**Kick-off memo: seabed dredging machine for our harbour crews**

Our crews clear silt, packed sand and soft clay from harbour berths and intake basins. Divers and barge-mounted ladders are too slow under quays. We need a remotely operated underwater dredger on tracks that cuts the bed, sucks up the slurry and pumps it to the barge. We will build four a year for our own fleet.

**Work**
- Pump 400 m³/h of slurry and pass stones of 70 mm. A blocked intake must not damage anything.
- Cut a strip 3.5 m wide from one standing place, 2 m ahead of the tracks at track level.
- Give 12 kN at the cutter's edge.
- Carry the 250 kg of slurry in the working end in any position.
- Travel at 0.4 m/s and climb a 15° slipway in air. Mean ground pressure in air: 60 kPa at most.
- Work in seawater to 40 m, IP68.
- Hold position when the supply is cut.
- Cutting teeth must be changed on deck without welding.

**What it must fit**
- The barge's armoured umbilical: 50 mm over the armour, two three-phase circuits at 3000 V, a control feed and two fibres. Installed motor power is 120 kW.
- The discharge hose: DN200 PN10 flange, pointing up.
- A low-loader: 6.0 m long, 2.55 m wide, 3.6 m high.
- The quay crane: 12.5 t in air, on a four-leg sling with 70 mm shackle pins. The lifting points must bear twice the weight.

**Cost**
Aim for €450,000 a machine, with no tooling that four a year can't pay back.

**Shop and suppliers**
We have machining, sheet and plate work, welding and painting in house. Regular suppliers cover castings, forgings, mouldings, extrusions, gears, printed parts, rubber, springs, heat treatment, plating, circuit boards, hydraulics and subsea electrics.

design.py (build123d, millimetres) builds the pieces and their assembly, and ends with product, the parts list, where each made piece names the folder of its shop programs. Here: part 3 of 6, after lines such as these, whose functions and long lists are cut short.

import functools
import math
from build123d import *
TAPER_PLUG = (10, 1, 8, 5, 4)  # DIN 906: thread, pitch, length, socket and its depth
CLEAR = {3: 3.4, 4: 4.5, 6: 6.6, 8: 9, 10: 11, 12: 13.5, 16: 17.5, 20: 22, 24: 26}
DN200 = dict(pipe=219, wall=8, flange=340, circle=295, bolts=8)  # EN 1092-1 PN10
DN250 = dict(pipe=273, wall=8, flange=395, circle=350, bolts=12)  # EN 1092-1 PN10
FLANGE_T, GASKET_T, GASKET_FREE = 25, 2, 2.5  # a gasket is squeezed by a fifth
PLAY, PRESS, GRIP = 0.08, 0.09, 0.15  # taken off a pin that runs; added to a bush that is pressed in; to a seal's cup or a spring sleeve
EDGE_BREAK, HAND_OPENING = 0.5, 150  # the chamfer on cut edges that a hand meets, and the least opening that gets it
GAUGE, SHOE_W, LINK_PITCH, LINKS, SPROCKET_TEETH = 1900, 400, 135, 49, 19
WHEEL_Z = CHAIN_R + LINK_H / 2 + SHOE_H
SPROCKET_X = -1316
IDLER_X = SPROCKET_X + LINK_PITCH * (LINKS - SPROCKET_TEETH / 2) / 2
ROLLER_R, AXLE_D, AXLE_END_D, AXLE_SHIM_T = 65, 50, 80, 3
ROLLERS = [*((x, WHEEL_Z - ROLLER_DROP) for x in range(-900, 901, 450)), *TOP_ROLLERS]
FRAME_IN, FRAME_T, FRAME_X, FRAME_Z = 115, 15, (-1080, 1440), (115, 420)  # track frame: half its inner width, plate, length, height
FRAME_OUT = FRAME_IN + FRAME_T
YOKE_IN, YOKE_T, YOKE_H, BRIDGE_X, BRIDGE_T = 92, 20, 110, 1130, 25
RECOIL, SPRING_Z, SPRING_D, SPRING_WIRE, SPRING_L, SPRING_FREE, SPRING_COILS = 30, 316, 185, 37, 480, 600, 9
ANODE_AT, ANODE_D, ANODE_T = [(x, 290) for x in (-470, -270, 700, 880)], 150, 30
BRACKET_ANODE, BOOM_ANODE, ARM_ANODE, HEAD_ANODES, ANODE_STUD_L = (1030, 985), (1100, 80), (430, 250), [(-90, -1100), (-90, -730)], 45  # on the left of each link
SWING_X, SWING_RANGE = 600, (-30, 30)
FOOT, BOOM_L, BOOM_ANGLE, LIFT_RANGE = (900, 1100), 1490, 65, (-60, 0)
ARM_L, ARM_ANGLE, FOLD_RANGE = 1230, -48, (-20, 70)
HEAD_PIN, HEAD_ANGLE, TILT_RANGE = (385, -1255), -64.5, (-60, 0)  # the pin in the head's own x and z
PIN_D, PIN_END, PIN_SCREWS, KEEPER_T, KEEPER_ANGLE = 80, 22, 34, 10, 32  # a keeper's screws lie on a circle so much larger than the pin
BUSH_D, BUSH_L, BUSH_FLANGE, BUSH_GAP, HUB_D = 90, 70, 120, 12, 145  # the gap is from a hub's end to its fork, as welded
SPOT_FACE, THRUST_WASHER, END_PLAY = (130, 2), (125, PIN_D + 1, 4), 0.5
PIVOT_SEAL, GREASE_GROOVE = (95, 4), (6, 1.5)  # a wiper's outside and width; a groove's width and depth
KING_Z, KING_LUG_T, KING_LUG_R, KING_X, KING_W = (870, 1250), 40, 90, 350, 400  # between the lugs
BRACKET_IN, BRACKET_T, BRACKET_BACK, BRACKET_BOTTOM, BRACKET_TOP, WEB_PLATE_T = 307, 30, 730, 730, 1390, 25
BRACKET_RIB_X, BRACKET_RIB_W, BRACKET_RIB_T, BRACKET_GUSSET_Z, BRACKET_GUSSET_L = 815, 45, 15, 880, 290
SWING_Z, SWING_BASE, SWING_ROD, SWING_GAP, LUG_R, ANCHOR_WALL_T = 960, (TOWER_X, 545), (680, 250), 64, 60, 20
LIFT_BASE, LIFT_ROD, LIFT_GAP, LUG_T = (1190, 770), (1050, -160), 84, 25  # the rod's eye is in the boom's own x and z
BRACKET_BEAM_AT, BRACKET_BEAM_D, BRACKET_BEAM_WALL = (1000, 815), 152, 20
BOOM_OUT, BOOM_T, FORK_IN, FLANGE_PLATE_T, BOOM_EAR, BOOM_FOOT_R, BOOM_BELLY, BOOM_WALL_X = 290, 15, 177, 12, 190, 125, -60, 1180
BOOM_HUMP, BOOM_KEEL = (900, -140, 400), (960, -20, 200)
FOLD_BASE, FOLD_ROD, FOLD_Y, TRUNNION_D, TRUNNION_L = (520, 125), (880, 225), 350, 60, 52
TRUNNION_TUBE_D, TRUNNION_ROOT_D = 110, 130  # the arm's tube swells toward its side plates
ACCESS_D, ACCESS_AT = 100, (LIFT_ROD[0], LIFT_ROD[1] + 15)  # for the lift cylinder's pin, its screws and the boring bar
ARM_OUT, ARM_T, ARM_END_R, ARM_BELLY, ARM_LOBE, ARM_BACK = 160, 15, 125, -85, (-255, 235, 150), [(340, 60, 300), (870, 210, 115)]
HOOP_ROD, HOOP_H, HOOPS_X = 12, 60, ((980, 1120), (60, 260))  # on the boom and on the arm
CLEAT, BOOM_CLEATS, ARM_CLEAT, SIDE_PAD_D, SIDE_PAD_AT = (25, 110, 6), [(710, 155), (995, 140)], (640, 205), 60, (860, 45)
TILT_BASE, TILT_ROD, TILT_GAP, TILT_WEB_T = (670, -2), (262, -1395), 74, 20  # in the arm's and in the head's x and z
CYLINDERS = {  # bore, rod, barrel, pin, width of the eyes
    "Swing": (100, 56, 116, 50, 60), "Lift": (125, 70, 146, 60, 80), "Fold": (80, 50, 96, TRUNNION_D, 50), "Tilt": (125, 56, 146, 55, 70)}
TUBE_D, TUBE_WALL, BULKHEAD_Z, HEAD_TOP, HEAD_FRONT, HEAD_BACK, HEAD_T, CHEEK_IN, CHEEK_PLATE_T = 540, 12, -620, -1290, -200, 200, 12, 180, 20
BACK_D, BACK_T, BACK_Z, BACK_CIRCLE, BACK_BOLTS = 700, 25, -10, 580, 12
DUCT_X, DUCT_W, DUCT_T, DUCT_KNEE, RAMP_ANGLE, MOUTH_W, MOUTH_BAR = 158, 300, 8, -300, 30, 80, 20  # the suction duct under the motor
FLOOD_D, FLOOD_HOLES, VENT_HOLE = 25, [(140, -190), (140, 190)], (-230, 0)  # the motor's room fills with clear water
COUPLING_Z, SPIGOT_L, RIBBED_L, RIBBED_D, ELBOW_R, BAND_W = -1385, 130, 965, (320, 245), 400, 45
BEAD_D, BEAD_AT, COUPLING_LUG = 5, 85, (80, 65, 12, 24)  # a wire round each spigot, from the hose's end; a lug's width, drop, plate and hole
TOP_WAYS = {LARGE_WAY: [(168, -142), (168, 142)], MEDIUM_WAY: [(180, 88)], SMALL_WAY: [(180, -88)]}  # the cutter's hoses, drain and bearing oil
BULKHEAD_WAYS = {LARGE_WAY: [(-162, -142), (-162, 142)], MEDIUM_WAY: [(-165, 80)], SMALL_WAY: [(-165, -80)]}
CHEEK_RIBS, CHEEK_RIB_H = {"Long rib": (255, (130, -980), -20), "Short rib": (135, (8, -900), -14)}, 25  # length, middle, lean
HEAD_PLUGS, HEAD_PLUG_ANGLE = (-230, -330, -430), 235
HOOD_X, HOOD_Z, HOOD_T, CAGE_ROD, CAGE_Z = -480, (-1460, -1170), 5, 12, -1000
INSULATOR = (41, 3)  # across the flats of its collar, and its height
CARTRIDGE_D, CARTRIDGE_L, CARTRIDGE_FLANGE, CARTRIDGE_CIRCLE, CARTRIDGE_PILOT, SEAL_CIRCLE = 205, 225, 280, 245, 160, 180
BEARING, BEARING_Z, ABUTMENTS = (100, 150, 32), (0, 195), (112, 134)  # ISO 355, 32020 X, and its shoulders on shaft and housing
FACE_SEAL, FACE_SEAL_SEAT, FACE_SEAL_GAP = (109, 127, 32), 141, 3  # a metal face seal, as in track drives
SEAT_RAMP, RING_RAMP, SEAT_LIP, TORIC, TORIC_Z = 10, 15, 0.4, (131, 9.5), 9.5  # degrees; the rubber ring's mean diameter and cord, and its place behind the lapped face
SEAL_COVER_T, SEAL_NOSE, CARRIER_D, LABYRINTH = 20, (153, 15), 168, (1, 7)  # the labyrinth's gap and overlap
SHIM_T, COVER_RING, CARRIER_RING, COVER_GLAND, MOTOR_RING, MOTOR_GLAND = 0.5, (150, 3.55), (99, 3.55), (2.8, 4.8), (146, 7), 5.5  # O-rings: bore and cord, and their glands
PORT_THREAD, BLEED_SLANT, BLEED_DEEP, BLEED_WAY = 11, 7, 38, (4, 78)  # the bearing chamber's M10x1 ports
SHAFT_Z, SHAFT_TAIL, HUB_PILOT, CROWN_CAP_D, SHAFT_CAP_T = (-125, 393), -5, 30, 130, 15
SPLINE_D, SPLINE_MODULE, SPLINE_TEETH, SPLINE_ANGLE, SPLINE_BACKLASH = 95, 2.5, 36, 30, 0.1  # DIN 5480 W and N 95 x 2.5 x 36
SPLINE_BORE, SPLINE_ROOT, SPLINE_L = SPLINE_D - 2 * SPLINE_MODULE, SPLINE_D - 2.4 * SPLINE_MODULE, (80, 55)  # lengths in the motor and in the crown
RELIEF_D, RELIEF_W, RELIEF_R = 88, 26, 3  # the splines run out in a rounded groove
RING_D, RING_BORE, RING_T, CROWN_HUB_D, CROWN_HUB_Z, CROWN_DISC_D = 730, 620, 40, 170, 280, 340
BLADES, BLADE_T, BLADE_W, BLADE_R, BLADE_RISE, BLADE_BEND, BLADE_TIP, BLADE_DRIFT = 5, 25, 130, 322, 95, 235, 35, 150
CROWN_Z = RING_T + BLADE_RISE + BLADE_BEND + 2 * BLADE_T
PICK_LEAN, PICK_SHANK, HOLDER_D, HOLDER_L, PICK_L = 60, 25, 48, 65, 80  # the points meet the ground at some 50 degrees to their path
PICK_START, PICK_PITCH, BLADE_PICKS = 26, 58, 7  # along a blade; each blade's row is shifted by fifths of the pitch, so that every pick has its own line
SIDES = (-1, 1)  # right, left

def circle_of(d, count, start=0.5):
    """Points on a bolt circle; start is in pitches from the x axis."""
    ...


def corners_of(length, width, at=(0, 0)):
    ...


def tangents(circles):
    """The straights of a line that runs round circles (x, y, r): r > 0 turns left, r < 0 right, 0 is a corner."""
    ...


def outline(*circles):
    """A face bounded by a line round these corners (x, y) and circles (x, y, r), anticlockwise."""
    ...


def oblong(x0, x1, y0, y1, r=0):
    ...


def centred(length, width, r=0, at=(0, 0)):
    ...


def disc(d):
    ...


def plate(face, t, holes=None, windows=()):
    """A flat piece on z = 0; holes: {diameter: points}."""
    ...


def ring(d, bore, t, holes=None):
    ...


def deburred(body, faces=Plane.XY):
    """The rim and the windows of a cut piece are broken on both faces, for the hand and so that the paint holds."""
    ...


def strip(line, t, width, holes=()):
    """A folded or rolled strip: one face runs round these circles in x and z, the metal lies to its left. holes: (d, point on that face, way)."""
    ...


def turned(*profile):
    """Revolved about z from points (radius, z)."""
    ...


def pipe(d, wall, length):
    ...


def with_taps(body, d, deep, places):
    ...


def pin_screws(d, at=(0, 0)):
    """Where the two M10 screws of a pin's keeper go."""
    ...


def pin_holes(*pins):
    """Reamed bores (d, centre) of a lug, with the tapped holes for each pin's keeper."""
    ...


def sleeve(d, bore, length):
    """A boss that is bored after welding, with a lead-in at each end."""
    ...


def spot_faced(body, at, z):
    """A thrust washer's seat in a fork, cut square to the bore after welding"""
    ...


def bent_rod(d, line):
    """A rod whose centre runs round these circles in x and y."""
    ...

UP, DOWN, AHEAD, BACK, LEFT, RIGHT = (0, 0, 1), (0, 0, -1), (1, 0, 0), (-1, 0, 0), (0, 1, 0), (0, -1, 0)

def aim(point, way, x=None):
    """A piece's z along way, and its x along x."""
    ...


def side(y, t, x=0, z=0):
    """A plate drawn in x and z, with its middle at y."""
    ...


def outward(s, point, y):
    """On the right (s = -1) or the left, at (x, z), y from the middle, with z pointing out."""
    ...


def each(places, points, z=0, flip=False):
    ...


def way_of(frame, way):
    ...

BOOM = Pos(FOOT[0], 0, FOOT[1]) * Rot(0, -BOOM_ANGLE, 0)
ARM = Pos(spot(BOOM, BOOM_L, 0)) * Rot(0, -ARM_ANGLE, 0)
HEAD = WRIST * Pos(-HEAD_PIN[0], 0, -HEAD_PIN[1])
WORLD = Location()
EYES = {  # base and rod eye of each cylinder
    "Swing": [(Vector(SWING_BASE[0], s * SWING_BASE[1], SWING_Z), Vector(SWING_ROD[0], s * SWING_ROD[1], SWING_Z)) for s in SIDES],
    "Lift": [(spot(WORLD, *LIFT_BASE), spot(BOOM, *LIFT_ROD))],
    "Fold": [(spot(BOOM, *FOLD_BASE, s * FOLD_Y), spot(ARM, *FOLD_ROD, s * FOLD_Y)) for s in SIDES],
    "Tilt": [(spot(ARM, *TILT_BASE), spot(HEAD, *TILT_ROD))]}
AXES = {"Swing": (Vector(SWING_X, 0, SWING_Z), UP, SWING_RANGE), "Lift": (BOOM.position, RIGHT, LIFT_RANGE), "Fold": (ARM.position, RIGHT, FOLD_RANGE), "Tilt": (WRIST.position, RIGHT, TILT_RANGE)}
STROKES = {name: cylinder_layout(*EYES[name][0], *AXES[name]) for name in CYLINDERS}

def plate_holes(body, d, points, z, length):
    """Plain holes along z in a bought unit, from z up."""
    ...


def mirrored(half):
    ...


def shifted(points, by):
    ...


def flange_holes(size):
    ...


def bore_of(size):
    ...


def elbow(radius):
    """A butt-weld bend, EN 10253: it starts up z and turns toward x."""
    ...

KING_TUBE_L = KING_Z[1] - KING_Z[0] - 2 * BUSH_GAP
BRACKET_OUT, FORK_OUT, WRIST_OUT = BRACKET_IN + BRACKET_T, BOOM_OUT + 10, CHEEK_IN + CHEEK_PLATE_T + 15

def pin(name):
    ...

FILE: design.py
def make_wrist_pin():
    return pin("Wrist pin")


def make_swing_pin():
    return pin("Swing pin")


def make_lift_base_pin():
    return pin("Lift base pin")


def make_lift_rod_pin():
    return pin("Lift rod pin")


def make_tilt_base_pin():
    return pin("Tilt base pin")


def make_tilt_rod_pin():
    return pin("Tilt rod pin")


BUSH_FACE, BUSH_BORE = BUSH_GAP + SPOT_FACE[1] - THRUST_WASHER[2] - END_PLAY, PIN_D + PRESS + 0.03  # the bore closes by PRESS as the bush goes in
BUSH_OUTSIDE = [((BUSH_D + PRESS) / 2 - 1, -BUSH_L), ((BUSH_D + PRESS) / 2, 3 - BUSH_L), ((BUSH_D + PRESS) / 2, 0), (BUSH_FLANGE / 2, 0), (BUSH_FLANGE / 2, BUSH_FACE - 1.5), (BUSH_FLANGE / 2 - 1.5, BUSH_FACE)]
WIPER_SEAT = BUSH_FACE - PIVOT_SEAL[1] - 0.5
BUSH_MOUTH = [(PIVOT_SEAL[0] / 2 + 0.5, BUSH_FACE), (PIVOT_SEAL[0] / 2, BUSH_FACE - 0.5), (PIVOT_SEAL[0] / 2, WIPER_SEAT), (BUSH_BORE / 2 + 1, WIPER_SEAT), (BUSH_BORE / 2, WIPER_SEAT - 1)]


def make_bush():
    """Its flange runs on the thrust washer and holds a wiper. Two grooves lead the grease from the hub out to that."""
    body = turned(*BUSH_OUTSIDE, *BUSH_MOUTH, (BUSH_BORE / 2, -BUSH_L))
    with BuildPart() as bush:
        add(body)
        Box(PIN_D + 2 * GREASE_GROOVE[1], GREASE_GROOVE[0], 2 * BUSH_L, mode=Mode.SUBTRACT)
    return bush.part


def make_thrust_washer():
    """Lies in a fork's spot face. Chosen at fitting, 2 to 6 thick, to leave the end play"""
    return ring(*THRUST_WASHER)


def make_pivot_seal():
    """Its lip points out: grease passes, sand doesn't."""
    r, wide = (PIVOT_SEAL[0] + GRIP) / 2, PIVOT_SEAL[1]
    return turned((r - 5, 0), (r, 0), (r, wide), (r - 2, wide), (r - 2, 1.5), (r - 4.5, 1.5), (PIN_D / 2, wide), (PIN_D / 2, wide - 1.5))


HUBS = {"King tube": KING_TUBE_L, "Foot tube": 2 * (BRACKET_IN - BUSH_GAP), "Arm tube": 2 * (FORK_IN - BUSH_GAP)}


def nipple_place(name):
    return aim((-HUB_D / 2, 0, HUBS[name] / 2), BACK)


def hub(name):
    """Takes a bush at each end, and grease between them."""
    body = sleeve(HUB_D, BUSH_D, HUBS[name])
    with BuildPart() as tube:
        add(body)
        with Locations(nipple_place(name)):
            Hole(5, HUB_D / 2 - BUSH_D / 2 + 5)
    return tube.part


def make_king_tube():
    return hub("King tube")


def make_foot_tube():
    return hub("Foot tube")


def make_arm_tube():
    return hub("Arm tube")


FORK_BOSSES = {  # outside, bore, length
    "Elbow boss": (HUB_D, PIN_D, FORK_OUT - FORK_IN), "Wrist boss": (HUB_D, PIN_D, WRIST_OUT - FORK_IN), "Tilt boss": (115, CYLINDERS["Tilt"][3], ARM_OUT + 5 - TILT_GAP / 2 - TILT_WEB_T)}


def fork_boss(name, thrust=True):
    d, bore, length = FORK_BOSSES[name]
    body = sleeve(d, bore, length)
    return with_taps(spot_faced(body, (0, 0), 0) if thrust else body, 10, 18, each([WORLD], pin_screws(bore), length))


def make_elbow_boss():
    return fork_boss("Elbow boss")


def make_wrist_boss():
    return fork_boss("Wrist boss")


def make_tilt_boss():
    return fork_boss("Tilt boss", thrust=False)


TRUNNION_END, TRUNNION_TUBE_END, TRUNNION_R = FOLD_Y + TRUNNION_L / 2, FOLD_Y - TRUNNION_L / 2, (TRUNNION_D - PLAY) / 2
TRUNNION_HALF = [(TRUNNION_R - 1, TRUNNION_END), (TRUNNION_R, TRUNNION_END - 1)]
TRUNNION_TAPER = [(TRUNNION_TUBE_D / 2 - EDGE_BREAK, TRUNNION_TUBE_END), (TRUNNION_TUBE_D / 2, TRUNNION_TUBE_END - EDGE_BREAK), (TRUNNION_TUBE_D / 2, BOOM_OUT), (TRUNNION_ROOT_D / 2, ARM_OUT + 20)]
TRUNNION_LOCK = aim((-TRUNNION_TUBE_D / 2, 0, -(TRUNNION_TUBE_END + BOOM_OUT) / 2), BACK)  # a screw that keeps the shaft from turning


def make_trunnion():
    """The cross shaft that the two fold cylinders work on. It has neither weld nor shoulder; 106 kN bend it to 130 MPa."""
    return with_taps(turned(*mirrored([(0, TRUNNION_END), *TRUNNION_HALF])), 16, 32, [Pos(0, 0, TRUNNION_END), Rot(180, 0, 0) * Pos(0, 0, TRUNNION_END)])


def trunnion_tube(outside):
    """Carries a trunnion right out to the cylinders' eyes."""
    body = turned(*mirrored([(TRUNNION_D / 2, TRUNNION_TUBE_END - 1), (TRUNNION_D / 2 + 1, TRUNNION_TUBE_END), *outside]))
    with BuildPart() as tube:
        add(body)
        with Locations(TRUNNION_LOCK):
            Hole(5, TRUNNION_TUBE_D / 2)
    return tube.part


def make_boom_cross_tube():
    return trunnion_tube([(TRUNNION_TUBE_D / 2, TRUNNION_TUBE_END)])


def make_arm_cross_tube():
    """The arm's weight gives 69 MPa at its welds, and the cylinders' full push 97."""
    return trunnion_tube(TRUNNION_TAPER)


def make_trunnion_cap():
    return ring(TRUNNION_D + 25, CLEAR[16], 10)


def cylinder_sizes(name):
    """Radius of the eyes, where the bore begins and ends, and the piston's length."""
    (bore, _, _, pin_d, _), stroke = CYLINDERS[name], STROKES[name]["stroke"]
    eye, piston = 0.9 * pin_d, bore / 2
    return eye, eye + 45, eye + 45 + stroke + piston, piston


def eye_of(name):
    _, rod, _, pin_d, wide = CYLINDERS[name]
    with BuildPart() as eye:
        with BuildSketch(Plane.XZ):
            Circle(0.9 * pin_d)
            Rectangle(rod, 0.9 * pin_d + 26, align=(Align.CENTER, Align.MIN))
            Circle(pin_d / 2, mode=Mode.SUBTRACT)
        extrude(amount=wide / 2, both=True)
    return eye.part


VALVE_BLOCK, VALVE_PORTS = (36, 50, 120), (20, 60, 100)  # two hoses and the sensor's plug, along the block


def valve_place(name):
    """The foot of a barrel's holding valve. The tilt cylinder's lies on its side, clear of the arm's cross tube."""
    return Rot(0, 0, 90 * (name == "Tilt")) * Pos(CYLINDERS[name][2] / 2 - 4, 0, cylinder_sizes(name)[1] + 20)


def barrel(name):
    """From its eye up z, with the holding valve and the rod side's pipe."""
    bore, rod, d, _, _ = CYLINDERS[name]
    _, start, end, _ = cylinder_sizes(name)
    tube = turned((0, start - 20), (d / 2, start - 20), (d / 2, end - 10), (d / 2 + 4, end - 10), (d / 2 + 4, end + 45), (rod / 2 + 0.05, end + 45), (rod / 2 + 0.05, end), (bore / 2, end), (bore / 2, start), (0, start))
    eye = eye_of(name)
    with BuildPart() as part:
        add([tube, eye])
        with Locations(valve_place(name)):
            Box(*VALVE_BLOCK, align=(Align.MIN, Align.CENTER, Align.MIN))
            with Locations((18, 0, 40)):
                Cylinder(7, end - start - 80, align=(Align.CENTER, Align.CENTER, Align.MIN))
            with Locations((0, 0, end - start - 48)):
                Box(30, 26, 26, align=(Align.MIN, Align.CENTER, Align.CENTER))
    return part.part


def rod(name):
    """From its eye up z to the piston."""
    bore, rod_d, _, _, _ = CYLINDERS[name]
    eye_r, start, _, piston = cylinder_sizes(name)
    end = STROKES[name]["closed"] - start
    body = turned((0, eye_r + 25), (rod_d / 2, eye_r + 25), (rod_d / 2, end - piston), (bore / 2 - 0.05, end - piston), (bore / 2 - 0.05, end), (0, end))
    eye = eye_of(name)
    with BuildPart() as part:
        add([body, eye])
    return part.part


def make_swing_barrel():
    return barrel("Swing")


def make_swing_rod():
    return rod("Swing")


def make_lift_barrel():
    return barrel("Lift")


def make_lift_rod():
    return rod("Lift")


def make_fold_barrel():
    return barrel("Fold")


def make_fold_rod():
    return rod("Fold")


def make_tilt_barrel():
    return barrel("Tilt")


def make_tilt_rod():
    return rod("Tilt")


# ================================================================ swing bracket
BRACKET_BACK_T, BRACKET_BACK_TOP = 20, KING_Z[1] - 5
BRACKET_FRONT = BRACKET_BACK + BRACKET_BACK_T


def bracket_side(inner):
    face = outline((BRACKET_BACK, BRACKET_BOTTOM), (1060, BRACKET_BOTTOM - 60, -60), (*LIFT_BASE, 68), (980, BRACKET_TOP - 50, 50), (900, BRACKET_TOP - 50, 50), (BRACKET_BACK, BRACKET_BACK_TOP))
    return spot_faced(plate(face, BRACKET_T, pin_holes((PIN_D, FOOT), (CYLINDERS["Lift"][3], LIFT_BASE))), FOOT, inner)


def make_bracket_side():
    return deburred(bracket_side(0))


def make_left_bracket_side():
    return deburred(bracket_side(BRACKET_T))


def make_bracket_rib():
    return plate(outline((0, 0), (BRACKET_RIB_W, 0), (BRACKET_RIB_W, 200), (12, 600), (0, 600)), BRACKET_RIB_T)


def make_bracket_gusset():
    return plate(outline((0, 0), (BRACKET_GUSSET_L, 0), (BRACKET_GUSSET_L, 15), (0, BRACKET_RIB_W)), BRACKET_RIB_T)


def make_bracket_back():
    return deburred(plate(oblong(-BRACKET_IN, BRACKET_IN, BRACKET_BOTTOM, BRACKET_BACK_TOP), BRACKET_BACK_T, {90: [(y, 1090) for y in (-190, 190)]}))


def make_bracket_web():
    (x, y), back = (SWING_ROD[0] - SWING_X, SWING_ROD[1]), BRACKET_BACK - SWING_X
    holes = {HUB_D + 0.4: [(0, 0)], **pin_holes(*((CYLINDERS["Swing"][3], (x, s * y)) for s in SIDES))}
    return plate(outline((back, -BRACKET_IN), (back, BRACKET_IN), (x, y, LUG_R), (0, 0, 98), (x, -y, LUG_R)), WEB_PLATE_T, holes)


def make_lift_lug():
    face = outline((BRACKET_FRONT, BRACKET_BOTTOM), (*LIFT_BASE, 62), (*BRACKET_BEAM_AT, BRACKET_BEAM_D / 2 + 22), (BRACKET_FRONT, 900))
    return deburred(plate(face, LUG_T, {CYLINDERS["Lift"][3]: [LIFT_BASE], BRACKET_BEAM_D + 0.4: [BRACKET_BEAM_AT]}))

def make_bracket_beam():
    """Takes the lift cylinder's 258 kN from the lugs to the side plates."""
    return pipe(BRACKET_BEAM_D, BRACKET_BEAM_WALL, 2 * BRACKET_IN)


# ================================================================ boom: x from the foot pin to the elbow pin
BOOM_IN = BOOM_OUT - BOOM_T
FORK_T, FORK_PLATE_Y = 12, FORK_IN + 5
BOOM_BACK = [(BOOM_L, 0, BOOM_EAR), BOOM_HUMP, (0, 0, BOOM_FOOT_R)]


def on_run(circles, x):
    """The corner at x on the straight between two circles."""
    a, b = tangents(circles)[0]
    return x, a.Y + (b.Y - a.Y) * (x - a.X) / (b.X - a.X), 0


def inset(circles, by):
    return [(x, z, r - by) for x, z, r in circles]


def boom_back_line():
    """The back flange lies 10 inside the side plates' edges, for the fillet welds."""
    back = inset(BOOM_BACK, 10)
    return [on_run(back[:2], BOOM_WALL_X + FLANGE_PLATE_T), back[1], on_run(back[1:], 20)]


def make_boom_side():
    return deburred(plate(outline(BOOM_KEEL, *BOOM_BACK), BOOM_T, {HUB_D + 0.4: [(0, 0), (BOOM_L, 0)], TRUNNION_TUBE_D + 0.4: [FOLD_BASE], ACCESS_D: [ACCESS_AT]}))


def make_boom_back():
    return strip(boom_back_line(), FLANGE_PLATE_T, 2 * BOOM_IN)


def make_boom_belly():
    return plate(oblong(85, BOOM_WALL_X + FLANGE_PLATE_T, -BOOM_IN, BOOM_IN), FLANGE_PLATE_T, windows=[centred(160, 110, 50, (300, y)) for y in (-170, 170)])


def boom_wall_top():
    return on_run(inset(BOOM_BACK[:2], 10 + FLANGE_PLATE_T), BOOM_WALL_X + FLANGE_PLATE_T)[1]


def make_boom_wall():
    """One stands over each end of the lift cylinder's lugs."""
    return plate(oblong(-BOOM_IN, BOOM_IN, BOOM_BELLY, boom_wall_top()), FLANGE_PLATE_T, {80: [(s * 120, 70) for s in SIDES]})


def make_fork_plate():
    x = BOOM_WALL_X + FLANGE_PLATE_T
    return deburred(plate(outline((x, BOOM_BELLY - FLANGE_PLATE_T - 90), BOOM_BACK[0], on_run(BOOM_BACK[:2], x)), FORK_T, {HUB_D + 0.4: [(BOOM_L, 0)]}))


def fork_cap_line():
    ear, x = inset(BOOM_BACK[:2], 10), BOOM_WALL_X + FLANGE_PLATE_T
    return [(BOOM_L - 120, -BOOM_EAR + 18, 0), ear[0], on_run(ear, x + 1)]


def make_fork_cap():
    return strip(fork_cap_line(), 10, BOOM_IN - FORK_PLATE_Y - FORK_T)


def make_boom_lug():
    face = outline((LIFT_ROD[0] + 125, BOOM_BELLY - FLANGE_PLATE_T), (LIFT_ROD[0] - 65, BOOM_BELLY - FLANGE_PLATE_T), (*LIFT_ROD, 65))
    return plate(face, LUG_T, pin_holes((CYLINDERS["Lift"][3], LIFT_ROD)))


# ================================================================ arm: x from the elbow pin to the wrist pin
ARM_IN, ARM_WALL_X = ARM_OUT - ARM_T, 250
ARM_TOP = [(ARM_L, 0, ARM_END_R), *reversed(ARM_BACK), ARM_LOBE]


def arm_back_line():
    top = inset(ARM_TOP[1:], 10)
    return [on_run(top[:2], ARM_BACK[1][0] - 40), top[1], on_run(top[1:], -20)]


def make_arm_side():
    face = outline((0, 0, ARM_END_R), (330, ARM_BELLY - 400, -400), (ARM_L - 330, ARM_BELLY - 400, -400), *ARM_TOP)
    return deburred(plate(face, ARM_T, {HUB_D + 0.4: [(0, 0), (ARM_L, 0)], TRUNNION_ROOT_D + 0.4: [FOLD_ROD], FORK_BOSSES["Tilt boss"][0] + 0.4: [TILT_BASE]}))


def make_arm_back():
    return strip(arm_back_line(), FLANGE_PLATE_T, 2 * ARM_IN)


def make_arm_belly():
    return plate(oblong(110, ARM_L - 130, -ARM_IN, ARM_IN), FLANGE_PLATE_T)


def make_arm_wall():
    return plate(oblong(-ARM_IN, ARM_IN, ARM_BELLY + 22, 320), FLANGE_PLATE_T, windows=[centred(170, 170, 40, (0, 170))])


def make_tilt_web():
    """Takes the tilt cylinder's thrust to the arm's belly and back."""
    (x, _), floor, roof = TILT_BASE, ARM_BELLY + 22, inset(ARM_TOP[1:3], 10 + FLANGE_PLATE_T)
    face = outline((x - 220, floor), (x + 45, floor), (*TILT_BASE, LUG_R), on_run(roof, x + 10), on_run(roof, x - 220))
    return plate(face, TILT_WEB_T, {CYLINDERS["Tilt"][3]: [TILT_BASE]})


def u_bar(half, low, high, r):
    return [(-half, low, 0), (r - half, high - r, -r), (half - r, high - r, -r), (half, low, 0)]


HOOP = u_bar(ARM_OUT - ARM_T / 2, 0, HOOP_H, 24)


def make_hose_hoop():
    return bent_rod(HOOP_ROD, HOOP)


def make_side_cleat():
    return plate(centred(*CLEAT[:2], 5), CLEAT[2])


def make_side_pad():
    return plate(disc(SIDE_PAD_D), CLEAT[2])


# ================================================================ head
BULKHEAD_PLATE_T, TUBE_END = 20, BACK_Z - 2 * BACK_T
HEAD_PIPE_L = BULKHEAD_Z - COUPLING_Z


def make_head_tube():
    tube = pipe(TUBE_D, TUBE_WALL, TUBE_END - BULKHEAD_Z - BULKHEAD_PLATE_T)
    with BuildPart() as part:
        add(tube)
        with Locations(*head_plugs(BULKHEAD_Z + BULKHEAD_PLATE_T)):
            Hole(10, 2 * TUBE_WALL)
    return part.part


def head_plugs(origin=0):
    return [Rot(0, 0, HEAD_PLUG_ANGLE) * aim((TUBE_D / 2, 0, z - origin), AHEAD) for z in HEAD_PLUGS]


def make_head_flange():
    return deburred(ring(BACK_D, TUBE_D - 2 * TUBE_WALL, BACK_T, {16: circle_of(BACK_CIRCLE, BACK_BOLTS)}))


def make_head_bulkhead():
    y = CHEEK_IN + CHEEK_PLATE_T + 10
    face = outline((0, 0, TUBE_D / 2 + 22), (335, 20 - y, 20), (335, y - 20, 20))
    return deburred(plate(face, BULKHEAD_PLATE_T, {bore_of(DN250): [(0, 0)], FLOOD_D: [VENT_HOLE], **BULKHEAD_WAYS}))


# The duct leads from the mouth under the motor to the head's pipe, at 5 m/s and then no less than 2. Motor and hoses lie outside it.
TUBE_R, DUCT_FOOT, DUCT_END = TUBE_D / 2 - TUBE_WALL, BULKHEAD_Z + BULKHEAD_PLATE_T, BACK_Z - BACK_T
DUCT_LINE = [(-bore_of(DN250) / 2, DUCT_FOOT, 0), (DUCT_X - 6 * DUCT_T, DUCT_KNEE, 6 * DUCT_T), (DUCT_X, DUCT_END, 0)]
RAMP_X = bore_of(DN250) / 2 + DUCT_T


def make_duct_roof():
    return strip(DUCT_LINE, DUCT_T, DUCT_W)


def make_duct_side():
    wall, back, toe = math.sqrt(TUBE_R ** 2 - (DUCT_W / 2 + DUCT_T) ** 2), DUCT_X - 2 * DUCT_T, DUCT_LINE[0][0] - 10
    return plate(outline((toe, DUCT_FOOT), (wall, DUCT_FOOT), (wall, DUCT_END), (back, DUCT_END), (back, DUCT_KNEE), (toe, DUCT_FOOT + 15)), DUCT_T)


def make_duct_ramp():
    """Lifts the slurry from the tube's wall to the pipe; its round end fits that wall."""
    slope = math.sin(math.radians(RAMP_ANGLE))
    with BuildPart() as ramp:
        with BuildSketch():
            with Locations((-RAMP_X / slope, 0)):
                Ellipse((TUBE_R - 0.2) / slope, TUBE_R - 0.2)
            Rectangle(TUBE_D, DUCT_W, align=(Align.MIN, Align.CENTER), mode=Mode.INTERSECT)
        extrude(amount=DUCT_T)
    return ramp.part


def make_head_gusset():
    return plate(outline((0, 0), (70, 0), (70, 15), (10, 130), (0, 130)), HEAD_T)


def make_head_cheek():
    face = outline((HEAD_FRONT, BULKHEAD_Z), (HEAD_FRONT, HEAD_TOP), (*HEAD_PIN, 105), (410, -980), (340, BULKHEAD_Z))
    return deburred(plate(face, CHEEK_PLATE_T, {HUB_D + 0.4: [HEAD_PIN]}))


def cheek_rib(name):
    half = CHEEK_RIBS[name][0] / 2
    return plate(outline((-half, 0), (half, 0), (half - 15, CHEEK_RIB_H), (15 - half, CHEEK_RIB_H)), HEAD_T)


def make_long_rib():
    return cheek_rib("Long rib")


def make_short_rib():
    return cheek_rib("Short rib")


def make_head_wall():
    return deburred(plate(oblong(-CHEEK_IN, CHEEK_IN, HEAD_TOP + HEAD_T, BULKHEAD_Z), HEAD_T, windows=[centred(150, 90, 40, (0, BULKHEAD_Z - 110))]))


def make_head_top():
    return plate(oblong(HEAD_FRONT, HEAD_BACK + HEAD_T, -CHEEK_IN, CHEEK_IN), HEAD_T, {DN250["pipe"] + 0.4: [(0, 0)], **TOP_WAYS})


def make_head_pipe():
    return pipe(DN250["pipe"], DN250["wall"], HEAD_PIPE_L)


def make_tilt_lug():
    """A beam from the head's top down to its bulkhead."""
    back = HEAD_BACK + HEAD_T
    face = outline((170, HEAD_TOP), (*TILT_ROD, LUG_R), (back + 88, HEAD_TOP + 40), (back + 40, BULKHEAD_Z), (back, BULKHEAD_Z), (back, HEAD_TOP))
    return plate(face, LUG_T, pin_holes((CYLINDERS["Tilt"][3], TILT_ROD)))


def make_head_pipe_flange():
    return ring(DN250["flange"], bore_of(DN250), FLANGE_T, {20: flange_holes(DN250)})


def make_coupling_flange():
    return deburred(ring(DN250["flange"], bore_of(DN250), FLANGE_T, {CLEAR[20]: flange_holes(DN250)}))


def make_coupling_gasket():
    return ring(DN250["flange"], bore_of(DN250), GASKET_FREE, {CLEAR[20]: flange_holes(DN250)})


def make_coupling_spigot():
    return pipe(DN250["pipe"], DN250["wall"], SPIGOT_L)


def make_coupling_lug():
    wide, drop, t, eye = COUPLING_LUG
    return plate(outline((wide / 2, 0), (-wide / 2, 0), (0, -drop, wide / 2 - 10)), t, {eye: [(0, -drop)]})


def bead(size):
    """Behind a hose's band, it keeps the cuff from pulling off."""
    with BuildPart() as wire:
        Torus((size["pipe"] + BEAD_D) / 2, BEAD_D / 2)
    return wire.part


def make_lower_bead():
    return bead(DN250)


def make_upper_bead():
    return bead(DN200)


CUFF, HOSE_SEAT = 95, 35  # the smooth length at each end of the ribbed hose; its distance from the coupling's flange


def make_ribbed_hose():
    (big, small), ribs, fold, wall = (d / 2 for d in RIBBED_D), 36, 11, 10
    wave = [(big + (small - big) * k / (2 * ribs) - fold * (k % 2), CUFF + (RIBBED_L - 2 * CUFF) * k / (2 * ribs)) for k in range(2 * ribs + 1)]
    low, high = DN250["pipe"] / 2 - 0.5, DN200["pipe"] / 2 - 0.5
    over_low, over_high = ([(r, z + 6), (r + BEAD_D, z + 2), (r + BEAD_D, z - 2), (r, z - 6)] for r, z in ((low, BEAD_AT), (high, RIBBED_L - BEAD_AT)))
    return turned((low, 0), (big, 0), *wave, (small, RIBBED_L), (high, RIBBED_L), *over_high, (high, RIBBED_L - CUFF), *((r - wall, z) for r, z in reversed(wave[1:-1])), (low, CUFF), *over_low)


def band(d):
    """A heavy hose clamp with its bolt."""
    hoop = ring(d + 6, d - 1, BAND_W)
    with BuildPart() as clamp:
        add(hoop)
        with Locations((d / 2 + 14, 0, BAND_W / 2)):
            Box(24, 50, BAND_W - 8)
            Cylinder(6, 120, rotation=(90, 0, 0))
    return clamp.part


def make_lower_band():
    return band(RIBBED_D[0])


def make_upper_band():
    return band(RIBBED_D[1])


def make_elbow_spigot():
    return pipe(DN200["pipe"], DN200["wall"], CUFF + 10)


def make_top_elbow():
    return elbow(ELBOW_R)


HOOD_Y = CHEEK_IN + CHEEK_PLATE_T


def hood_guard_line(inset_by=0):
    r = 6 * HOOD_T
    return [(HEAD_FRONT, HOOD_Y - inset_by, 0), (HOOD_X + r, HOOD_Y - r, r - inset_by), (HOOD_X + r, r - HOOD_Y, r - inset_by), (HEAD_FRONT, inset_by - HOOD_Y, 0)]


def make_camera_hood():
    """Its ends stand free above the head, so they are broken like its sides."""
    body = strip(hood_guard_line(), HOOD_T, HOOD_Z[1] - HOOD_Z[0])
    with BuildPart() as hood:
        add(body)
        cut_faces = hood.faces().filter_by(Plane.XZ) + hood.faces().group_by(Axis.X)[-1]
        chamfer(cut_faces.edges(), EDGE_BREAK)
    return hood.part


SEEING = [((HOOD_X + HEAD_FRONT) / 2, y) for y in (-85, 85)]  # camera, lamp
CAMERA_PLATE_Z, CAMERA_PLATE_T, SEEING_HOLE = HOOD_Z[0] + 105, 20, 116
CARRIER_BOLTS = shifted(corners_of(140, 280), (SEEING[0][0], 0))  # camera and lamp come out backward on their carrier


def make_camera_plate():
    return plate(outline(*hood_guard_line(HOOD_T)), CAMERA_PLATE_T, {SEEING_HOLE: SEEING, 12: CARRIER_BOLTS})


def make_camera_carrier():
    return plate(centred(180, 320, 20, (SEEING[0][0], 0)), CAMERA_PLATE_T, {24: SEEING, CLEAR[12]: CARRIER_BOLTS})


def make_insulating_bush():
    """Parts the aluminium of camera and lamp from the steel"""
    with BuildPart() as bush:
        with BuildSketch():
            RegularPolygon(INSULATOR[0] / 2, 6, major_radius=False)
        extrude(amount=INSULATOR[1])
        Cylinder(12, CAMERA_PLATE_T, align=(Align.CENTER, Align.CENTER, Align.MAX))
        Hole(8)
    return bush.part


CAGE_HALF, CAGE_LAP = HOOD_Y - HOOD_T - CAGE_ROD / 2, 40
CAGE_BAR = u_bar(CAGE_HALF, -CAGE_LAP, CAGE_Z - HOOD_Z[1], 50)
CAGE_X = (-235, -305, -375, -440)


def make_cage_bar():
    return bent_rod(CAGE_ROD, CAGE_BAR)


CAGE_TIE_L = CAGE_X[0] - CAGE_X[-1] + 2 * CAGE_ROD


def make_cage_tie():
    return plate(disc(CAGE_ROD), CAGE_TIE_L)


def make_camera():
    return turned((0, -19), (8, -19), (8, 0), (40, 0), (40, 170), (46, 170), (46, 200), (32, 200), (32, 194), (0, 194))


def make_head_lamp():
    return turned((0, -19), (8, -19), (8, 0), (30, 0), (30, 120), (55, 150), (55, 190), (46, 190), (46, 184), (0, 184))


# ================================================================ cutter drive, in the head's own coordinates
CARTRIDGE_END, CARTRIDGE_HOLES, SEAL_HOLES = BACK_Z + CARTRIDGE_L, circle_of(CARTRIDGE_CIRCLE, 8), circle_of(SEAL_CIRCLE, 6)
MOTOR_Z = BACK_Z - BACK_T
SPLINE_TOOTH = math.pi * SPLINE_MODULE / 2 + (SPLINE_D - SPLINE_MODULE * (SPLINE_TEETH + 1.1)) * math.tan(math.radians(SPLINE_ANGLE))  # on the pitch circle, with the standard's profile shift
SPLINE_R, SPLINES = SPLINE_D / 2 - 0.1 * SPLINE_MODULE, [(SHAFT_Z[0], SPLINE_L[0]), (SHAFT_Z[1] - SPLINE_L[1], SPLINE_L[1])]  # over the teeth; start and length
RELIEFS = [sum(SPLINES[0]) + RELIEF_W / 2, SPLINES[1][0] - RELIEF_W / 2]


def spline(root, tip, thinner=0):
    """The section of an involute spline between two radii."""
    pitch = SPLINE_MODULE * SPLINE_TEETH / 2
    base = pitch * math.cos(math.radians(SPLINE_ANGLE))

    def flank(r, s):
        rolled = [math.sqrt((v / base) ** 2 - 1) - math.acos(base / v) for v in (pitch, max(r, base))]
        angle = s * ((SPLINE_TOOTH - thinner) / (2 * pitch) + rolled[0] - rolled[1])
        return Vector(r * math.cos(angle), r * math.sin(angle))

    step = 360 / SPLINE_TEETH
    tooth = [*(Edge.make_three_point_arc(flank(root, s), flank((root + tip) / 2, s), flank(tip, s)) for s in SIDES), Edge.make_three_point_arc(flank(tip, -1), (tip, 0), flank(tip, 1)),
             Edge.make_three_point_arc(flank(root, 1), Vector(root, 0).rotate(Axis.Z, step / 2), flank(root, -1).rotate(Axis.Z, step))]
    return Face(Wire([edge.rotate(Axis.Z, step * k) for k in range(SPLINE_TEETH) for edge in tooth]))


def splined(body, start, length):
    """A hub whose bore is broached for the shaft."""
    section = Pos(0, 0, start) * spline(SPLINE_BORE / 2 - 0.5, SPLINE_D / 2)
    with BuildPart() as hub:
        add(body)
        extrude(section, amount=length, dir=UP, mode=Mode.SUBTRACT)
    return hub.part


def make_back_plate():
    """Slurry enters at the low side, by a mouth with two bars that stop stones over 80."""
    blank = ring(BACK_D, CARTRIDGE_PILOT, BACK_T, {CLEAR[16]: circle_of(BACK_CIRCLE, BACK_BOLTS) + CARTRIDGE_HOLES, FLOOD_D: FLOOD_HOLES})
    with BuildPart() as part:
        add(blank)
        with BuildSketch() as mouth:
            Circle(TUBE_R)
            with Locations((DUCT_X, 0)):
                Rectangle(TUBE_R, DUCT_W, align=(Align.MIN, Align.CENTER), mode=Mode.INTERSECT)
            with GridLocations(0, MOUTH_W + MOUTH_BAR, 1, 2):
                Rectangle(TUBE_D, MOUTH_BAR, mode=Mode.SUBTRACT)
            fillet([corner for corner in mouth.vertices() if abs(corner.Y) > 1], 12)
        extrude(amount=BACK_T, mode=Mode.SUBTRACT)
    return part.part


CUP_R = BEARING[1] / 2 - 0.02  # N7
HOUSING_END, HOUSING_REAR, GLAND_R = CARTRIDGE_END - SHIM_T, MOTOR_Z + 10 + MOTOR_GLAND, BEARING[1] / 2 + COVER_GLAND[0]
GLAND_Z = HOUSING_END - COVER_GLAND[1]
CARTRIDGE_INSIDE = [(GLAND_R + 0.5, HOUSING_END), (GLAND_R, HOUSING_END - 1), (GLAND_R, GLAND_Z), (CUP_R + 0.5, GLAND_Z), (CUP_R, GLAND_Z - 1), (CUP_R, BEARING_Z[0]), (ABUTMENTS[1] / 2, BEARING_Z[0]), (ABUTMENTS[1] / 2, HOUSING_REAR)]
CARTRIDGE_FRONT = [(CARTRIDGE_D / 2 - 1, HOUSING_END), (CARTRIDGE_D / 2, HOUSING_END - 1), (CARTRIDGE_D / 2, BACK_Z + 25), (CARTRIDGE_FLANGE / 2, BACK_Z + 25), (CARTRIDGE_FLANGE / 2, BACK_Z)]
CARTRIDGE_REAR = [(CARTRIDGE_PILOT / 2 - 1.05, HOUSING_REAR), (CARTRIDGE_PILOT / 2 - 0.05, HOUSING_REAR + 1), (CARTRIDGE_PILOT / 2 - 0.05, BACK_Z)]


BLEED = aim((-CARTRIDGE_FLANGE / 2, 0, BACK_Z + 12.5), Vector(BACK).rotate(Axis.Y, BLEED_SLANT))
DRAIN, DRAIN_DEEP = aim((CARTRIDGE_D / 2, 0, CARTRIDGE_END + SEAL_COVER_T / 2), AHEAD), 50


def with_port(body, place, deep, way=None):
    """An M10x1 port for a DIN 906 plug. deep: the tap drill's depth; way: diameter and depth of a narrow hole beyond it."""
    r, core = TAPER_PLUG[0] / 2, (TAPER_PLUG[0] - TAPER_PLUG[1]) / 2
    beyond = [(0, -way[1]), (way[0] / 2, -way[1]), (way[0] / 2, 0.3 * way[0] - 0.6 * core - deep)] if way else [(0, -0.6 * core - deep)]
    port = turned((0, 2), *beyond, (core, -deep), (core, -PORT_THREAD), (r, -PORT_THREAD), (r, 2))
    with BuildPart() as part:
        add(body)
        with Locations(place):
            add(port, mode=Mode.SUBTRACT)
    return part.part


def make_bearing_housing():
    """The bleed on the brow's side opens behind the rear bearing, at the top of the chamber while the head points down."""
    body = plate_holes(turned(*CARTRIDGE_FRONT, *reversed(CARTRIDGE_REAR), *reversed(CARTRIDGE_INSIDE)), CLEAR[16], CARTRIDGE_HOLES, BACK_Z, 25)
    return with_taps(with_port(body, BLEED, BLEED_DEEP, BLEED_WAY), 10, 19, each([WORLD], SEAL_HOLES, HOUSING_END))


def make_cover_shim():
    """Chosen at fitting, 0.1 to 1 thick, to set the bearings' end play."""
    return ring(CARTRIDGE_D, 2 * GLAND_R + 1, SHIM_T, {CLEAR[10]: SEAL_HOLES})


SEAL_FLANGE = CARTRIDGE_END + SEAL_COVER_T
SEAL_TOP = SEAL_FLANGE + SEAL_NOSE[1]
SEAL_Z, SEAL_SEAT_R = SEAL_TOP + FACE_SEAL_GAP / 2, FACE_SEAL_SEAT / 2  # where the two lapped faces meet
SEAL_COVER_OUTSIDE = [(BEARING[1] / 2 - 1.05, BEARING_Z[1]), (BEARING[1] / 2 - 0.05, BEARING_Z[1] + 1), (BEARING[1] / 2 - 0.05, CARTRIDGE_END), (CARTRIDGE_D / 2, CARTRIDGE_END)]
SEAL_COVER_NOSE = [(SEAL_NOSE[0] / 2, SEAL_TOP), (SEAL_NOSE[0] / 2, SEAL_FLANGE), (CARTRIDGE_D / 2, SEAL_FLANGE)]
SEAL_COVER_INSIDE = [(ABUTMENTS[1] / 2, BEARING_Z[1]), (ABUTMENTS[1] / 2, BEARING_Z[1] + 6), (60, BEARING_Z[1] + 6)]


def seal_seat(s, bore):
    """The room of one half of the face seal, from its mouth inward: a lip that keeps the rubber ring in, and the ramp that wedges it."""
    mouth, floor, lip = SEAL_Z + s * FACE_SEAL_GAP / 2, SEAL_Z + s * FACE_SEAL[2] / 2, SEAL_SEAT_R - SEAT_LIP
    ramp = mouth + 2.5 * s
    foot = SEAL_SEAT_R - abs(floor - ramp) * math.tan(math.radians(SEAT_RAMP))
    return [(lip + 0.5, mouth), (lip, mouth + 0.8 * s), (lip, ramp - s), (SEAL_SEAT_R, ramp), (foot, floor), (bore, floor)]


def make_seal_cover():
    """Its port on the belly's side lies between seal and front bearing, where water would gather: there the oil is sampled, drained and filled."""
    body = turned(*SEAL_COVER_OUTSIDE, *reversed(SEAL_COVER_NOSE), *seal_seat(-1, SEAL_COVER_INSIDE[-1][0]), *reversed(SEAL_COVER_INSIDE))
    return plate_holes(with_port(body, DRAIN, DRAIN_DEEP), CLEAR[10], SEAL_HOLES, CARTRIDGE_END, SEAL_COVER_T)


def make_shaft_seal():
    """Half of the face seal: a hard iron ring, lapped at z = 0. Its rubber ring, squeezed by a sixth between the two ramps, presses and drives it."""
    bore, rim, high = (size / 2 for size in FACE_SEAL)
    neck, start, end = rim - 0.4, 3.5, high - 3
    foot = neck - (end - start) * math.tan(math.radians(RING_RAMP))
    return turned((rim - 3, 0), (rim, 0), (rim, 3), (neck, start), (foot, end), (foot + 0.5, end + 1), (bore, end + 1), (bore, 1))


CARRIER_BORE = BEARING[0] / 2
CARRIER_SKIRT = [(SEAL_NOSE[0] / 2 + LABYRINTH[0], z) for z in (SEAL_TOP - LABYRINTH[1], SEAL_TOP + FACE_SEAL_GAP)]
CARRIER_GLAND = [(CARRIER_BORE + COVER_GLAND[0] + 0.5, CROWN_HUB_Z), (CARRIER_BORE + COVER_GLAND[0], CROWN_HUB_Z - 0.5), (CARRIER_BORE + COVER_GLAND[0], CROWN_HUB_Z - COVER_GLAND[1]), (CARRIER_BORE, CROWN_HUB_Z - COVER_GLAND[1])]
SPACER = (FACE_SEAL[0] - 1, BEARING[0] + 0.2, SEAL_Z + FACE_SEAL[2] / 2 - BEARING_Z[1])


def make_seal_carrier():
    """Turns with the crown. Its skirt laps over the cover and keeps stones and rope from the seal."""
    return turned((CARRIER_D / 2, CARRIER_SKIRT[0][1]), (CARRIER_D / 2, CROWN_HUB_Z), *CARRIER_GLAND, *reversed(seal_seat(1, CARRIER_BORE)), *reversed(CARRIER_SKIRT))


def make_shaft_spacer():
    """The crown's bolt clamps hub, carrier, spacer and cone against the shaft's collar."""
    return ring(*SPACER)


def make_bearing_cup():
    return turned((64, 0), (BEARING[1] / 2 - 1.5, 0), (BEARING[1] / 2, 1.5), (BEARING[1] / 2, 24), (71.2, 24))


def make_bearing_cone():
    """Inner ring and rollers, drawn as one."""
    r, wide = BEARING[0] / 2, BEARING[2]
    return turned((r, 0), (57, 0), (57, 2), (64.55, 2), (71.15, 24), (62, 27), (62, wide), (r + 2, wide), (r, wide - 2))


JOURNAL_R, PILOT_R, PILOT_END = BEARING[0] / 2 + 0.015, BEARING[0] / 2 - 0.02, CROWN_HUB_Z + HUB_PILOT  # n6, g6
SHAFT_FRONT = [(SPLINE_R - 1, SHAFT_Z[1]), (SPLINE_R, SHAFT_Z[1] - 1), (SPLINE_R, PILOT_END), (PILOT_R, PILOT_END - 6), (PILOT_R, BEARING_Z[1] + 1), (JOURNAL_R, BEARING_Z[1]),
               (JOURNAL_R, BEARING_Z[1] - BEARING[2]), (ABUTMENTS[0] / 2, BEARING_Z[1] - BEARING[2])]
SHAFT_REAR = [(SPLINE_R - 1, SHAFT_Z[0]), (SPLINE_R, SHAFT_Z[0] + 1), (SPLINE_R, SHAFT_TAIL - 6), (JOURNAL_R, SHAFT_TAIL), (JOURNAL_R, BEARING_Z[0] + BEARING[2]), (ABUTMENTS[0] / 2, BEARING_Z[0] + BEARING[2])]


def make_cutter_shaft():
    """Plain from the front bearing into the crown's hub: 10 kNm bend it to 100 MPa. At stall, 7.8 kNm give 58 MPa under the splines and 38 on their flanks."""
    body = with_taps(turned((0, SHAFT_Z[0]), *SHAFT_REAR, *reversed(SHAFT_FRONT), (0, SHAFT_Z[1])), 24, 40, [Pos(0, 0, SHAFT_Z[1])])
    gaps = disc(BEARING[0]) - spline(SPLINE_ROOT / 2, SPLINE_R + 0.1, SPLINE_BACKLASH)
    with BuildPart() as shaft:
        add(body)
        with BuildSketch(Plane.XZ):
            with Locations(*(((RELIEF_D + RELIEF_W) / 2, z) for z in RELIEFS)):
                RectangleRounded(RELIEF_W, RELIEF_W, RELIEF_R)
        revolve(axis=Axis.Z, mode=Mode.SUBTRACT)
        for start, length in SPLINES:
            extrude(Pos(0, 0, start - RELIEF_R) * gaps, amount=length + 2 * RELIEF_R, dir=UP, mode=Mode.SUBTRACT)
    return shaft.part


def make_cutter_motor():
    """A radial piston motor with a hollow splined shaft, which its own seal parts from the bearings' oil."""
    z, pilot, flange = MOTOR_Z, CARTRIDGE_PILOT / 2 - 0.05, CARTRIDGE_FLANGE / 2
    body = turned((0, z - 270), (110, z - 270), (125, z - 200), (145, z - 190), (145, z - 60), (flange, z - 50), (flange, z), (pilot, z), (pilot, z + 10), (62, z + 10), (62, z - 70), (115, z - 70), (115, z - 180), (0, z - 180))
    return plate_holes(body, 16, CARTRIDGE_HOLES, z - 32, 32)


def make_cutter_rotor():
    deep, mouth = MOTOR_Z - SHAFT_Z[0] + 10, MOTOR_Z - sum(SPLINES[0]) + 2
    body = turned((0, -179.8), (114, -179.8), (114, -70.2), (61.95, -70.2), (61.95, 0), (SPLINE_R + 1, 0), (SPLINE_R + 1, -mouth), (SPLINE_BORE / 2, -mouth), (SPLINE_BORE / 2, -deep), (0, -deep))
    return splined(body, -deep, deep)


# ================================================================ crown
BLADE_RUN = BLADE_RISE + math.pi / 2 * (BLADE_BEND + BLADE_T / 2) + BLADE_TIP


def make_crown_ring():
    return deburred(ring(RING_D, RING_BORE, RING_T))


CROWN_HUB_L = CROWN_Z - BLADE_T - CROWN_HUB_Z
HUB_BORE_L = SPLINES[1][0] - CROWN_HUB_Z  # the plain bore reaches past the shaft's relief groove


def make_crown_hub():
    r, core = BEARING[0] / 2, SPLINE_BORE / 2
    body = turned((r + 1, 0), (CROWN_HUB_D / 2, 0), (CROWN_HUB_D / 2, CROWN_HUB_L), (core, CROWN_HUB_L), (core, HUB_BORE_L + 0.6 * (r - core)), (r, HUB_BORE_L), (r, 1))
    return splined(body, 0, CROWN_HUB_L)


def make_crown_disc():
    """Lies on the hub's end and the blades' tips; the cap is sunk in it."""
    return deburred(ring(CROWN_DISC_D, CROWN_CAP_D + 5, BLADE_T))


def make_crown_cap():
    return ring(CROWN_CAP_D, CLEAR[24], SHAFT_CAP_T)


def make_blade_web():
    """Stands under a blade, tangent to the hub, and ends on the next web"""
    hub, angle, low, high = CROWN_HUB_D / 2, math.tau / BLADES, CROWN_HUB_Z + 10, CROWN_Z - BLADE_T
    tail, crest = 0.2 - (hub - (hub + BLADE_T) * math.cos(angle)) / math.sin(angle), BLADE_R - BLADE_BEND
    toe = (crest + math.sqrt(BLADE_BEND ** 2 - (low - RING_T - BLADE_RISE) ** 2), low)
    with BuildPart() as web:
        with BuildSketch():
            with BuildLine():
                Polyline((crest, high - BLADE_T), (crest - BLADE_TIP, high - BLADE_T), (crest - BLADE_TIP, high), (tail + BLADE_T, high), (tail + BLADE_T, high - BLADE_T), (tail, high - BLADE_T), (tail, low), toe)
                RadiusArc(toe, (crest, high - BLADE_T), -BLADE_BEND)
            make_face()
        extrude(amount=BLADE_T, dir=UP)
    return web.part


def on_blade(s):
    """The middle of the blade's section s from the ring: z along the blade, x out of the crown. The blade drifts toward +y, the way it turns."""
    mean = BLADE_BEND + BLADE_T / 2
    bent = min(max(s - BLADE_RISE, 0), math.pi / 2 * mean)
    return Pos(BLADE_R - BLADE_BEND, BLADE_DRIFT * s / BLADE_RUN, RING_T + min(s, BLADE_RISE)) * Rot(0, -math.degrees(bent / mean), 0) * Pos(mean, 0, max(s - BLADE_RISE - bent, 0))


def make_blade():
    """A slanting strip, rolled from the ring over to the hub."""
    stations = (0, BLADE_RISE, BLADE_RUN - BLADE_TIP, BLADE_RUN)
    with BuildPart() as blade:
        for s0, s1, count in zip(stations, stations[1:], (1, 12, 1)):
            with BuildSketch(*(Plane(on_blade(s0 + (s1 - s0) * k / count)) for k in range(count + 1))):
                Rectangle(BLADE_T, BLADE_W)
            loft()
    return blade.part


def leaning(foot, out, turn=0):
    """A holder on a face that looks out, leaning the way that its foot travels."""
    travel = Vector(UP).cross(foot)
    return aim(foot, out, travel - out * travel.dot(out)) * Rot(0, 0, turn) * Rot(0, PICK_LEAN, 0)


def holders_of(k):
    """Along the outer face of blade k."""
    shift = 2 * k % BLADES / BLADES
    feet = [on_blade(PICK_START + PICK_PITCH * (n + shift)) * Pos(BLADE_T / 2, 0, 0) for n in range(BLADE_PICKS)]
    return [leaning(foot.position, Vector(way_of(foot, AHEAD))) for foot in feet]


def make_pick_holder():
    tube = Pos(0, 0, -HOLDER_D) * ring(HOLDER_D, PICK_SHANK, HOLDER_L + HOLDER_D)
    with BuildPart() as holder:
        add(tube)
        split(bisect_by=Plane.XY.rotated((0, -PICK_LEAN, 0)), keep=Keep.TOP)
    return holder.part


def make_pick():
    """A conical pick with a carbide tip; a spring sleeve grips the holder, and a forked puller takes it by its groove."""
    r = (PICK_SHANK + GRIP) / 2
    return turned((0, -38), (r - 2, -38), (r, -35), (r, 0), (22, 0), (22, 6), (14, 8), (14, 16), (20, 16), (20, 22), (9, PICK_L - 14), (6, PICK_L - 12), (0.8, PICK_L), (0, PICK_L))


# ================================================================ where the copies stand
COPIES = {}


def copies(name, piece, places):
    COPIES[name] = [place * piece for place in places]
    return COPIES[name]


def track(x, z, w=0):
    """On both tracks, w out from the track's middle."""
    return [outward(s, (x, z), GAUGE / 2 + w) for s in SIDES]


def track_plates(w, t, x=0, z=0):
    return [side(s * (GAUGE / 2 + w), t, x, z) for s in SIDES]


def both_ends(frame, point, y):
    return [frame * outward(s, point, y) for s in SIDES]


def pair(frame, inner, t):
    """Two plates drawn in x and z, inner from the middle."""
    return [frame * side(s * (inner + t / 2), t) for s in SIDES]


def across(frame, point, length):
    """A round piece lying along y, centred."""
    return frame * aim((point[0], length / 2, point[1]), RIGHT)

def cylinders(name, turns):
    """Places of the barrels and of the rods; turns: which way up each lies."""
    out = []
    for (base, eye), turn in zip(EYES[name], turns):
        x = (eye - base).cross(Vector(AXES[name][1])) * turn
        out.append((aim(base, eye - base, x), aim(eye, base - eye, x)))
    return [b for b, _ in out], [r for _, r in out]


TRAVEL, IDLERS = track(SPROCKET_X, WHEEL_Z), track(IDLER_X, WHEEL_Z)
ROLLER_PLACES = [outward(s, point, GAUGE / 2) for s in SIDES for point in ROLLERS]
ADJUSTERS = [aim((BRIDGE_X, s * GAUGE / 2, SPRING_Z), BACK) for s in SIDES]
ANODES = [aim((x, s * (GAUGE / 2 - FRAME_OUT), z), (0, -s, 0)) for s in SIDES for x, z in ANODE_AT]
LINK_ANODES = [outward(1, BRACKET_ANODE, BRACKET_OUT), BOOM * outward(1, BOOM_ANODE, BOOM_OUT), ARM * outward(1, ARM_ANODE, ARM_OUT), *(HEAD * outward(1, at, HOOD_Y) for at in HEAD_ANODES)]
AXLE_SHIMS = [place * Rot(flip, 0, 0) * Pos(0, 0, fork - AXLE_SHIM_T) for places, fork in ((ROLLER_PLACES, FRAME_IN), (IDLERS, YOKE_IN)) for place in places for flip in (0, 180)]
